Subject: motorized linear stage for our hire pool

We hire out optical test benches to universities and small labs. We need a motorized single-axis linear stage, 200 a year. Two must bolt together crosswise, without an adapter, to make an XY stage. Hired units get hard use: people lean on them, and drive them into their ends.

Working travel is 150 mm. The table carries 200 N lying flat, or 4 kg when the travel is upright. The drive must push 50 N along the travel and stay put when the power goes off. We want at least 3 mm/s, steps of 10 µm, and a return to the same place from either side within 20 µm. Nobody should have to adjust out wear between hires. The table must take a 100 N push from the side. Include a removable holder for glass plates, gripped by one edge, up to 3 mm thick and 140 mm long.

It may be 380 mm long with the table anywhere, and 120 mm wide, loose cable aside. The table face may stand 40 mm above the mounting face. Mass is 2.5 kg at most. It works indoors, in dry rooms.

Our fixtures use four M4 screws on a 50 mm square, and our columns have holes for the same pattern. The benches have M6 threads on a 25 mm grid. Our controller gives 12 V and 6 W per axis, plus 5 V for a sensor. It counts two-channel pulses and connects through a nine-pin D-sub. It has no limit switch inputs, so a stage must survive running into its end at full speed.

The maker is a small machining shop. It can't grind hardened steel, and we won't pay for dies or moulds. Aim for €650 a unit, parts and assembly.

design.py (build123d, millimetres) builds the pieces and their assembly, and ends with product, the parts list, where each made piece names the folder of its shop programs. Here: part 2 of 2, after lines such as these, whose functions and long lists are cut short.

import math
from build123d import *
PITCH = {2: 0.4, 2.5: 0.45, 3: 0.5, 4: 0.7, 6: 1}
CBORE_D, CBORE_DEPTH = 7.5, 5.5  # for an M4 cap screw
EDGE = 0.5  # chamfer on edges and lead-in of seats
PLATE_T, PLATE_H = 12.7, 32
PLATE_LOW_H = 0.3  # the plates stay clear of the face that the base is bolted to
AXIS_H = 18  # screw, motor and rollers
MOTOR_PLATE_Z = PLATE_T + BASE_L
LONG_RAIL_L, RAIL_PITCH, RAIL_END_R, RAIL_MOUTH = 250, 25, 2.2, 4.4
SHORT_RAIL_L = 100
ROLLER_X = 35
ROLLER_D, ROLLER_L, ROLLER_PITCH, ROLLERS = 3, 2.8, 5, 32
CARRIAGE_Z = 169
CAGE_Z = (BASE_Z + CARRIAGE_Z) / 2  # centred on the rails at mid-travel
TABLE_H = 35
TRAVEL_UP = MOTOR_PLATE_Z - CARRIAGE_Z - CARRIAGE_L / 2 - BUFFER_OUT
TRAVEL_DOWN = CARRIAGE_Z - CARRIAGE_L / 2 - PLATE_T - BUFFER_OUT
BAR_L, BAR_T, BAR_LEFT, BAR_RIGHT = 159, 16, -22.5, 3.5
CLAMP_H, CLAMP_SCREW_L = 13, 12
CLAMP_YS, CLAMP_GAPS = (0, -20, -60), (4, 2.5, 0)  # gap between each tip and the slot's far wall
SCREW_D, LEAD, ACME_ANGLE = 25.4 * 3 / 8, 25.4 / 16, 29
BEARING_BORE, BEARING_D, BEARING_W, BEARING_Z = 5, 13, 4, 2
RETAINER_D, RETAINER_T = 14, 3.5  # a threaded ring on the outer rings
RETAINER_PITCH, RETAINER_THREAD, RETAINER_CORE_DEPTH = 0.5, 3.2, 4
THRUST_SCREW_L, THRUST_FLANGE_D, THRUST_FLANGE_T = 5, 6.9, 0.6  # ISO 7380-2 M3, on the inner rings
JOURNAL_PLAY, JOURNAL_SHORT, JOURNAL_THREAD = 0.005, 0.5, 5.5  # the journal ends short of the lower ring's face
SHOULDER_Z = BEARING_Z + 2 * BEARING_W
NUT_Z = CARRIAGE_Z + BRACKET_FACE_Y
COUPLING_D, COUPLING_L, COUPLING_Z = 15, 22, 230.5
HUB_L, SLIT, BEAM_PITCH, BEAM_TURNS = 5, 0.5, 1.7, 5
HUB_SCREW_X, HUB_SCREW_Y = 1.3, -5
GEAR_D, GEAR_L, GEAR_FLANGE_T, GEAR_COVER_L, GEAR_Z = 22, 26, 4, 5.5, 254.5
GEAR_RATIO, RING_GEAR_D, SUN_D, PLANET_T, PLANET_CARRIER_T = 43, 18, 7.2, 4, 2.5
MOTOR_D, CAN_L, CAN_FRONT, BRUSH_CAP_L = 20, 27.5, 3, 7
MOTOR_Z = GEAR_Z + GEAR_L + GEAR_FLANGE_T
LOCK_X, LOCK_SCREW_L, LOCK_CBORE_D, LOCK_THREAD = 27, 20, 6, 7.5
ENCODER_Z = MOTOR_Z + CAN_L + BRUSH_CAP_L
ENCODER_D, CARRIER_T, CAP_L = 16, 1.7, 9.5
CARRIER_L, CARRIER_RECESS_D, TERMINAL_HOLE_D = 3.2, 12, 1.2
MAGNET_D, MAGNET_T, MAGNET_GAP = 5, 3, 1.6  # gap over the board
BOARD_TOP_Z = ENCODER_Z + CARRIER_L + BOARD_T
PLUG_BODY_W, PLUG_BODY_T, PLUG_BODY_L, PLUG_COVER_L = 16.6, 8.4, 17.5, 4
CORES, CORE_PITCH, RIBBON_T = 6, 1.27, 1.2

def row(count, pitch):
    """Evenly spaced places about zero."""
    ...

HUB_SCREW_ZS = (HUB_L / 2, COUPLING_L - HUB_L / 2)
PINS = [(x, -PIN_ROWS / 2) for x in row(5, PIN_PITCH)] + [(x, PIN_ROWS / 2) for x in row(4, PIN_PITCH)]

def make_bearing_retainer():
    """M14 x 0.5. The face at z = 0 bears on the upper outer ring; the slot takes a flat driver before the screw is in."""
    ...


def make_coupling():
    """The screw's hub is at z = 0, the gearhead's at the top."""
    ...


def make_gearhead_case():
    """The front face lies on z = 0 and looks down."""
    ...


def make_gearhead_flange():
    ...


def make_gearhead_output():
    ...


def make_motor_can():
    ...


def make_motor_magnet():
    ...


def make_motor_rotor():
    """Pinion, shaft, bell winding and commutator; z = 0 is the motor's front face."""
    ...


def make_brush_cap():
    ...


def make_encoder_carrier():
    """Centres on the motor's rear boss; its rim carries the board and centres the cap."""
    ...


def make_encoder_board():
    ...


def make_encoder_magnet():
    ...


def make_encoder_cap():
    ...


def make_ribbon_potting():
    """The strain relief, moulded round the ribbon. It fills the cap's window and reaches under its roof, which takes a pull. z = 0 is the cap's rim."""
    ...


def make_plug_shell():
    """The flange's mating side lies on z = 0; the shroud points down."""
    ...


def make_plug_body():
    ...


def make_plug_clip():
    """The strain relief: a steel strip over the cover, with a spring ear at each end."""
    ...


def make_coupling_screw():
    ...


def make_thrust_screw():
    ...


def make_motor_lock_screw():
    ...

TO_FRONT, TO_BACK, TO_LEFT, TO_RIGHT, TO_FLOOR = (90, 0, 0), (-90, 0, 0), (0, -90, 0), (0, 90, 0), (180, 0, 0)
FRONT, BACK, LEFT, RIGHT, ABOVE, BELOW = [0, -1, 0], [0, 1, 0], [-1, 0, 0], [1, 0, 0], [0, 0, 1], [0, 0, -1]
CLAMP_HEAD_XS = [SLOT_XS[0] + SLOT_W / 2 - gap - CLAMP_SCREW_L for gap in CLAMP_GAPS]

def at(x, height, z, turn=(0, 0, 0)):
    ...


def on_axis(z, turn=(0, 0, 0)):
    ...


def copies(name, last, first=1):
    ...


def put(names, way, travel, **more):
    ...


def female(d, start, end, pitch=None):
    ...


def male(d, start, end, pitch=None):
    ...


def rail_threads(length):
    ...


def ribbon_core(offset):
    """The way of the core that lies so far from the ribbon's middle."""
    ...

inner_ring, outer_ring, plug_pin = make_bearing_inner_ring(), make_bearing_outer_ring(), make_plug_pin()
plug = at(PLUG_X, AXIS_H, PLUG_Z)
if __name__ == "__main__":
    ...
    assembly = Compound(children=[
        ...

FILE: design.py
        *[on_axis(z) * outer_ring for z in (BEARING_Z + BEARING_W, BEARING_Z)],  # Bearing outer ring
        *[on_axis(z) * inner_ring for z in (BEARING_Z + BEARING_W, BEARING_Z)],  # Bearing inner ring
        on_axis(SHOULDER_Z) * make_bearing_retainer(),  # Bearing retainer-1
        on_axis(BEARING_Z, TO_FLOOR) * make_thrust_screw(),  # Thrust screw-1
        on_axis(COUPLING_Z) * make_coupling(),  # Coupling-1
        *[at(HUB_SCREW_X, AXIS_H - HUB_SCREW_Y, COUPLING_Z + z, TO_RIGHT) * make_coupling_screw() for z in HUB_SCREW_ZS],  # Coupling screw
        on_axis(GEAR_Z) * make_gearhead_case(),  # Gearhead case-1
        on_axis(GEAR_Z) * make_gearhead_output(),  # Gearhead output-1
        on_axis(GEAR_Z + GEAR_L) * make_gearhead_flange(),  # Gearhead flange-1
        on_axis(MOTOR_Z) * make_motor_can(),  # Motor can-1
        on_axis(MOTOR_Z + CAN_FRONT) * make_motor_magnet(),  # Motor magnet-1
        on_axis(MOTOR_Z) * make_motor_rotor(),  # Motor rotor-1
        on_axis(MOTOR_Z + CAN_L) * make_brush_cap(),  # Brush cap-1
        at(LOCK_X, PLATE_LOW_H + CBORE_DEPTH, MOTOR_PLATE_Z + PLATE_T / 2, TO_BACK) * make_motor_lock_screw(),  # Motor lock screw-1
        on_axis(ENCODER_Z) * make_encoder_carrier(),  # Encoder carrier-1
        on_axis(ENCODER_Z + CARRIER_L) * make_encoder_board(),  # Encoder board-1
        on_axis(BOARD_TOP_Z + MAGNET_GAP) * make_encoder_magnet(),  # Encoder magnet-1
        on_axis(ENCODER_Z + CARRIER_T) * make_encoder_cap(),  # Encoder cap-1
        on_axis(ENCODER_Z + CARRIER_T) * make_ribbon_potting(),  # Ribbon potting-1
        plug * make_plug_shell(),  # Plug shell-1
        plug * make_plug_body(),  # Plug body-1
        *[plug * Pos(x, y) * Rot(0, 0, 180 if y > 0 else 0) * plug_pin for x, y in PINS],  # Plug pin
        plug * Pos(0, 0, PLUG_BODY_L) * make_plug_clip(),  # Plug clip-1
    ])

    anodised = {"material": "aluminium 6061-T6", "finish": "#27335c anodised aluminium"}
    gearmotor = "planetary gear motor 22 mm, coreless DC, 12 V 3 W, 43:1, 140 rpm, 0.15 N m, with two-channel magnetic encoder, 20 counts a motor turn, and six-core ribbon"
    roller_cage = "crossed roller cage R3 x 32, brass, with rollers"
    bearing = "angular contact ball bearing 719/5 AC, 5 x 13 x 4, sealed, C0 400 N, one of a matched DF pair with light preload"
    d_sub = "D-sub plug DE-9, ribbon IDC, 1 A, with strain relief"
    drive_unit = ["Gearhead case-1", "Gearhead output-1", "Gearhead flange-1", "Motor can-1", "Motor magnet-1", "Motor rotor-1", "Brush cap-1",
                  "Encoder carrier-1", "Encoder board-1", "Encoder magnet-1", "Encoder cap-1", "Ribbon potting-1"]
    cages = {"left": ["Cage-1", *copies("Roller", ROLLERS)], "right": ["Cage-2", *copies("Roller", 2 * ROLLERS, ROLLERS + 1)]}
    turn_per_mm = 360 / PITCH[2]
    guides = [("left", -1, 1, f"Roller-{ROLLERS // 2}"), ("right", 1, 2, f"Roller-{3 * ROLLERS // 2}")]

    product = {
        "name": "Motorized crossed-roller positioning stage",
        "yearly": 200,
        "pieces": {
            "Base": {"folder": "base", **anodised},
            "Far plate": {"folder": "far_plate", **anodised,
                          "threads": [female(RETAINER_D, [0, -AXIS_H, PLATE_T], [0, -AXIS_H, PLATE_T - RETAINER_THREAD], RETAINER_PITCH)]},
            "Motor plate": {"folder": "motor_plate", **anodised},
            "Carriage": {"folder": "carriage", **anodised},
            "Clamp bar": {"folder": "clamp_bar", **anodised},
            "Nut bracket": {"folder": "nut_bracket", **anodised},
            "Fixed nut": {"folder": "fixed_nut", "material": "acetal (POM)", "finish": "black plastic"},
            "Nut plate": {"folder": "nut_plate", "material": "stainless steel 304", "finish": "stainless steel"},
            "Bearing retainer": {"folder": "bearing_retainer", "material": "stainless steel 303", "finish": "stainless steel",
                                 "threads": [male(RETAINER_D, [0, 0, RETAINER_T], [0, 0, EDGE], RETAINER_PITCH)]},
            "Cage stop": {"folder": "cage_stop", "material": "steel DC01", "finish": "blackened steel"},
            "Lead screw": {"bought": "precision rolled lead screw 3/8-16 Acme x 235.5, stainless 303, straightened, with machined ends",
                           "material": "stainless steel", "finish": "stainless steel", "grams": 102,
                           "threads": [female(3, [0, 0, 0], [0, 0, JOURNAL_THREAD])]},
            "Nut spring": {"bought": "garter spring, stainless, coil 1.8, wire 0.35, free bore 9, 6 N at bore 12.4", "material": "stainless spring steel",
                           "finish": "steel", "grams": 0.3},
            "Buffer": {"bought": "self-adhesive bumper 8 x 6, polyurethane rubber 90 Shore A", "material": "polyurethane rubber",
                       "finish": "black rubber", "grams": 0.3},
            "Long rail": {"bought": "crossed roller guide rail 3 x 250, hardened and ground", "material": "bearing steel",
                          "finish": "ground steel", "grams": 110, "threads": rail_threads(LONG_RAIL_L)},
            "Short rail": {"bought": "crossed roller guide rail 3 x 100, hardened and ground, with run-ins for an overrunning cage",
                           "material": "bearing steel", "finish": "ground steel", "grams": 44, "threads": rail_threads(SHORT_RAIL_L)},
            "Cage": {"bought": roller_cage, "material": "brass", "finish": "brass", "grams": 5},
            "Roller": {"bought": roller_cage, "material": "bearing steel", "finish": "bright steel", "grams": 0.16},
            "Bearing outer ring": {"bought": bearing, "material": "bearing steel", "finish": "bright steel", "grams": 1.8},
            "Bearing inner ring": {"bought": bearing, "material": "bearing steel", "finish": "bright steel", "grams": 0.6},
            "Thrust screw": {"bought": "flanged button screw M3 x 5, class 10.9, with locking patch", "material": "steel", "finish": "blackened steel",
                             "grams": 0.6, "threads": [male(3, [0, 0, 0], [0, 0, -THRUST_SCREW_L])]},
            "Coupling": {"bought": "beam coupling 15 x 22, clamp hubs, bores 4 and 5, 0.4 N m", "material": "aluminium", "finish": "aluminium", "grams": 8,
                         "threads": [female(2, [-SLIT / 2, HUB_SCREW_Y, z], [-5.8, HUB_SCREW_Y, z]) for z in HUB_SCREW_ZS]},
            "Gearhead case": {"bought": gearmotor, "material": "steel", "finish": "nickel", "grams": 34},
            "Gearhead output": {"bought": gearmotor, "material": "steel", "finish": "steel", "grams": 20},
            "Gearhead flange": {"bought": gearmotor, "material": "plastic", "finish": "#2f7fe0 plastic", "grams": 2},
            "Motor can": {"bought": gearmotor, "material": "steel", "finish": "#a39a72 steel", "grams": 21},
            "Motor magnet": {"bought": gearmotor, "material": "alnico", "finish": "grey steel", "grams": 17},
            "Motor rotor": {"bought": gearmotor, "material": "copper", "finish": "copper", "grams": 10},
            "Brush cap": {"bought": gearmotor, "material": "plastic", "finish": "#8fb0e8 plastic", "grams": 2},
            "Encoder carrier": {"bought": gearmotor, "material": "plastic", "finish": "white plastic", "grams": 0.4},
            "Encoder board": {"bought": gearmotor, "material": "FR4", "finish": "green plastic", "grams": 0.3},
            "Encoder magnet": {"bought": gearmotor, "material": "ferrite", "finish": "dark grey plastic", "grams": 0.3},
            "Encoder cap": {"bought": gearmotor, "material": "plastic", "finish": "#8fb0e8 plastic", "grams": 0.6},
            "Ribbon potting": {"bought": gearmotor, "material": "plastic", "finish": "#8fb0e8 plastic", "grams": 0.2},
            "Plug shell": {"bought": d_sub, "material": "steel", "finish": "brass", "grams": 4},
            "Plug body": {"bought": d_sub, "material": "PBT", "finish": "#44588f plastic", "grams": 3},
            "Plug pin": {"bought": d_sub, "material": "brass", "finish": "gold", "grams": 0.1},
            "Plug clip": {"bought": d_sub, "material": "stainless steel", "finish": "stainless steel", "grams": 0.6},
            "Warning label": {"bought": "self-adhesive label 30 x 10, polyester, hand-crushing sign ISO 7010-W024, black on yellow",
                              "material": "plastic", "finish": "#f5c400 plastic", "grams": 0.1},
            "Dowel": {"bought": "ISO2338 3x10"},
            "Plate screw": {"bought": "ISO4762 M4x16", "finish": "blackened steel"},
            "Long rail screw": {"bought": "ISO4762 M4x16", "finish": "grey steel"},
            "Short rail screw": {"bought": "ISO4762 M4x12", "finish": "blackened steel"},
            "Bar screw": {"bought": "ISO4762 M4x12", "finish": "grey steel"},
            "Rail end screw": {"bought": "ISO7380 M3x6", "finish": "blackened steel"},
            "Bracket screw": {"bought": "ISO7380 M4x12", "finish": "blackened steel"},
            "Preload screw": {"bought": "ISO4026 M4x5", "finish": "blackened steel"},
            "Motor lock screw": {"bought": "ISO4762 M3x20", "finish": "blackened steel"},
            "Nut screw": {"bought": "ISO4762 M2.5x10"},
            "Coupling screw": {"bought": "ISO4762 M2x6"},
            "Clamp screw": {"bought": "ISO7045 M2x12", "material": "plastic (polyamide 66)", "finish": "white plastic", "grams": 0.06},
        },
        "bodies": {
            "frame": ["Base-1"],
            "carriage": ["Carriage-1", "Nut bracket-1", "Fixed nut-1", "Nut plate-1", "Nut spring-1", "Clamp bar-1", *copies("Buffer", 2),
                         *copies("Short rail", 2), *copies("Short rail screw", 8), *copies("Preload screw", 4),
                         *copies("Bracket screw", 2), *copies("Nut screw", 2), *copies("Bar screw", 2)],
            **{f"{side} cage": [name for name in cages[side] if name != middle] for side, _, _, middle in guides},
            **{f"{side} roller": [middle] for side, _, _, middle in guides},
            "screw": ["Lead screw-1", *copies("Bearing inner ring", 2), "Thrust screw-1", "Coupling-1",
                      *copies("Coupling screw", 2), "Gearhead output-1"],
            "rotor": ["Motor rotor-1", "Encoder magnet-1"],
            **{f"clamp screw {k}": [f"Clamp screw-{k}"] for k in (1, 2, 3)},
        },
        "joins": [
            *[[name, "Base-1", "press"] for name in copies("Dowel", 4)],
            ["Coupling-1", "Lead screw-1", "clamp"],
            ["Coupling-1", "Gearhead output-1", "clamp"],
            ["Motor plate-1", "Gearhead case-1", "clamp"],
            *[[name, "Carriage-1", "glue"] for name in copies("Buffer", 2)],
            ["Warning label-1", "Far plate-1", "glue"],
            ["Warning label-2", "Motor plate-1", "glue"],
        ],
        "joints": [
            {"name": "travel", "type": "slide", "on": "frame", "moves": "carriage", "at": [0, -AXIS_H, CARRIAGE_Z], "axis": ABOVE,
             "range": [-TRAVEL_DOWN, TRAVEL_UP]},
            {"name": "screw", "type": "hinge", "on": "frame", "moves": "screw", "at": [0, -AXIS_H, BEARING_Z + BEARING_W], "axis": ABOVE},
            {"name": "rotor", "type": "hinge", "on": "frame", "moves": "rotor", "at": [0, -AXIS_H, MOTOR_Z], "axis": ABOVE},
            *[{"name": f"{side} cage", "type": "slide", "on": "frame", "moves": f"{side} cage", "at": [s * ROLLER_X, -AXIS_H, CAGE_Z],
               "axis": ABOVE, "range": [-TRAVEL_DOWN / 2, TRAVEL_UP / 2]} for side, s, _, _ in guides],
            *[{"name": f"{side} roller", "type": "hinge", "on": f"{side} cage", "moves": f"{side} roller",
               "at": [s * ROLLER_X, -AXIS_H, CAGE_Z - ROLLER_PITCH / 2], "axis": [-s, -s, 0]} for side, s, _, _ in guides],
            *[{"name": f"clamp {k}", "type": "screw", "on": "carriage", "moves": f"clamp screw {k}", "at": [x, -TABLE_H - CLAMP_H, CARRIAGE_Z + y],
               "axis": RIGHT, "pitch": PITCH[2], "range": [(BAR_LEFT - x - CLAMP_SCREW_L) * turn_per_mm, gap * turn_per_mm], "comes_out": True}
              for k, (x, y, gap) in enumerate(zip(CLAMP_HEAD_XS, CLAMP_YS, CLAMP_GAPS), 1)],
        ],
        # There are no switches. After power-up the controller homes on the upper buffer, at 0.5 mm/s and the rated current,
        # and then keeps 1.5 mm off each buffer, which leaves 150 mm. After a crash at full speed, 0.16 N m backs the carriage off.
        # At the lower stop the clamp bar overhangs the far plate by 14.3: upright, the base is bolted to a column with 115 mm free below it, which spares a hand.
        # While the stage only stands on a bench, it runs with the bar off: at -85 the bar's end would be 4.5 mm above the bench and could
        # crush a hand. The show below goes to -84 with the bar on, for the picture only.
        "stops": [
            {"joint": "travel", "at": -TRAVEL_DOWN, "between": ["Buffer-1", "Far plate-1"]},
            {"joint": "travel", "at": TRAVEL_UP, "between": ["Buffer-2", "Motor plate-1"]},
        ],
        "couples": [
            {"follows": "screw", "drive": "travel", "ratio": -360 / LEAD, "between": ["Lead screw-1", "Fixed nut-1"]},
            {"follows": "rotor", "drive": "screw", "ratio": GEAR_RATIO, "between": ["Motor rotor-1", "Gearhead output-1"], "unit": True},
            *[{"follows": f"{side} cage", "drive": "travel", "ratio": 0.5, "between": [middle, f"Long rail-{k}"],
               "friction": True, "planet": True} for side, _, k, middle in guides],
            *[{"follows": f"{side} roller", "drive": "travel", "ratio": math.degrees(1 / ROLLER_D), "between": [middle, f"Short rail-{k}"],
               "friction": True, "planet": True} for side, _, k, middle in guides],
        ],
        # Screw and guides run in PTFE-filled synthetic grease, NLGI 2: friction 0.12, at which the nut drags 0.06 N m.
        # In stale grease, at 0.18, 75 N takes 0.14 of the rated 0.15 N m, and 120 N takes up to the controller's limit of 0.19 N m.
        # 140 rpm on a 1/16 inch lead is 3.7 mm/s. The 3.3 degree thread locks itself, so there is no brake.
        "drives": [{"joint": "travel", "by": ["Motor can-1", "Motor rotor-1"], "rated": 75, "peak": 120, "speed": 3.7, "brake": False}],
        "tools": [{"on": "Carriage-1", "at": [0, -TABLE_H, CARRIAGE_Z], "payload_kg": 4}],
        # 12 V, 0.4 A rated, limited to 0.5 A: from the H-bridge of the external controller, on cores 1 and 6, over the board to the motor's pins.
        # 5 V, 15 mA: from the controller, on cores 2 and 5, to the dual Hall latch.
        # Channels A and B: on cores 3 and 4, to the controller's quadrature counter.
        # The stop button is the controller's: it cuts the 12 V and leaves the 5 V on.
        "cables": [{"d": RIBBON_T, "finish": "#c4c6de plastic", "through": ribbon_core(offset)} for offset in row(CORES, CORE_PITCH)],
        "order": [
            {"put": ["Base-1"]},
            put(copies("Dowel", 2), BELOW, 15),
            put(copies("Dowel", 4, 3), ABOVE, 15),
            put(copies("Long rail", 2), FRONT, 20),
            put(copies("Long rail screw", 20), BACK, 30),
            put(cages["left"], LEFT, 25),
            put(cages["right"], RIGHT, 25),
            {"group": "table", "steps": [
                {"put": ["Carriage-1"]},
                put(copies("Short rail", 2), BACK, 20),
                put(copies("Short rail screw", 8), FRONT, 25),
                put("Buffer-1", BELOW, 15),
                put("Buffer-2", ABOVE, 15),
            ]},
            put("@table", ABOVE, 165),
            put(copies("Preload screw", 4), RIGHT, 15),  # the right short rail is tightened only after these are set
            put(copies("Cage stop", 2), BELOW, 15),
            put(copies("Rail end screw", 2), BELOW, 15),
            put(copies("Cage stop", 4, 3), ABOVE, 15),
            put(copies("Rail end screw", 4, 3), ABOVE, 15),
            {"group": "nut", "steps": [
                {"put": ["Nut bracket-1"]},
                put("Fixed nut-1", ABOVE, 15),
                put("Nut plate-1", ABOVE, 15),
                put(copies("Nut screw", 2), ABOVE, 25),  # tightened for good: the spigot has centred the nut
                put("Nut spring-1", ABOVE, 10),
            ]},
            {"group": "spindle", "steps": [
                {"put": ["Lead screw-1"]},
                put("@nut", ABOVE, 120, lead=LEAD, at=[0, -AXIS_H, NUT_Z]),
            ]},
            put("@spindle", BELOW, 240),
            put(copies("Bracket screw", 2), FRONT, 25),
            {"group": "bearing plate", "steps": [
                {"put": ["Far plate-1"]},
                put(["Bearing outer ring-2", "Bearing inner ring-2"], ABOVE, 15),
                put(["Bearing outer ring-1", "Bearing inner ring-1"], ABOVE, 15),
                put("Bearing retainer-1", ABOVE, 15),  # 2 N m
            ]},
            put("@bearing plate", BELOW, 25),
            put(copies("Plate screw", 4), BELOW, 30),
            put("Thrust screw-1", BELOW, 15),  # 1 N m
            # The bracket centres itself across with the carriage at the far plate, and its two screws are tightened there, from the front
            {"group": "coupling", "steps": [{"put": ["Coupling-1"]}, put(copies("Coupling screw", 2), RIGHT, 20)]},
            put("@coupling", ABOVE, 50),
            put("Motor plate-1", ABOVE, 15),
            put(copies("Plate screw", 8, 5), ABOVE, 30),
            put(drive_unit, ABOVE, 50),  # down onto its flange, ribbon to the left; the coupling's screws are tightened once it is clamped
            put("Motor lock screw-1", BACK, 30),  # 0.3 N m
            # The plug's body and cover are pressed together over the ribbon, and its clip follows
            put(["Plug shell-1", "Plug body-1", "Plug clip-1", *copies("Plug pin", len(PINS))], BELOW, 20),
            put(copies("Warning label", 2), FRONT, 15),
            put("Clamp bar-1", FRONT, 20),
            put(copies("Bar screw", 2), FRONT, 30),
            put(copies("Clamp screw", 3), LEFT, 20),
        ],
        "show": [
            {"move": {f"clamp {k}": gap * turn_per_mm for k, gap in enumerate(CLAMP_GAPS, 1)}, "seconds": 0.5},
            {"move": {"travel": 47}, "seconds": 1},
            {"move": {"travel": 4}, "seconds": 0.9},
            {"move": {"travel": -40}, "seconds": 0.9},
            {"move": {"travel": -84}, "seconds": 0.9},
            {"move": {"travel": 0}, "seconds": 1.5},
            {"move": {f"clamp {k}": 0 for k in (1, 2, 3)}, "seconds": 0.5},
        ],
        "carries": [{"on": ["Carriage-1"], "newtons": 200, "way": BACK}, {"on": ["Carriage-1"], "newtons": 40}],
        "stands": False,  # in use the base is bolted down; left loose on its end it tips at about 6 degrees
        "mounted": ["Base-1"],
        "spec": {
            "grams": 2200,
            "mates": [["Carriage-1", "holes 50"], ["Base-1", "holes 50"]],
            "volts": 12,
            "watts": 6,
            # 380 N: run into a buffer at full speed and the current limit, freshly greased
            "loads": [{"joint": "travel", "newtons": 380}, {"on": "Carriage-1", "newtons": 100, "way": RIGHT, "at": [0, -TABLE_H, CARRIAGE_Z]}],
            "work": [{"drive": "screw", "by": "motor", "out": "travel", "travel": 150, "newtons": 50, "rated": 150}],
        },
    }
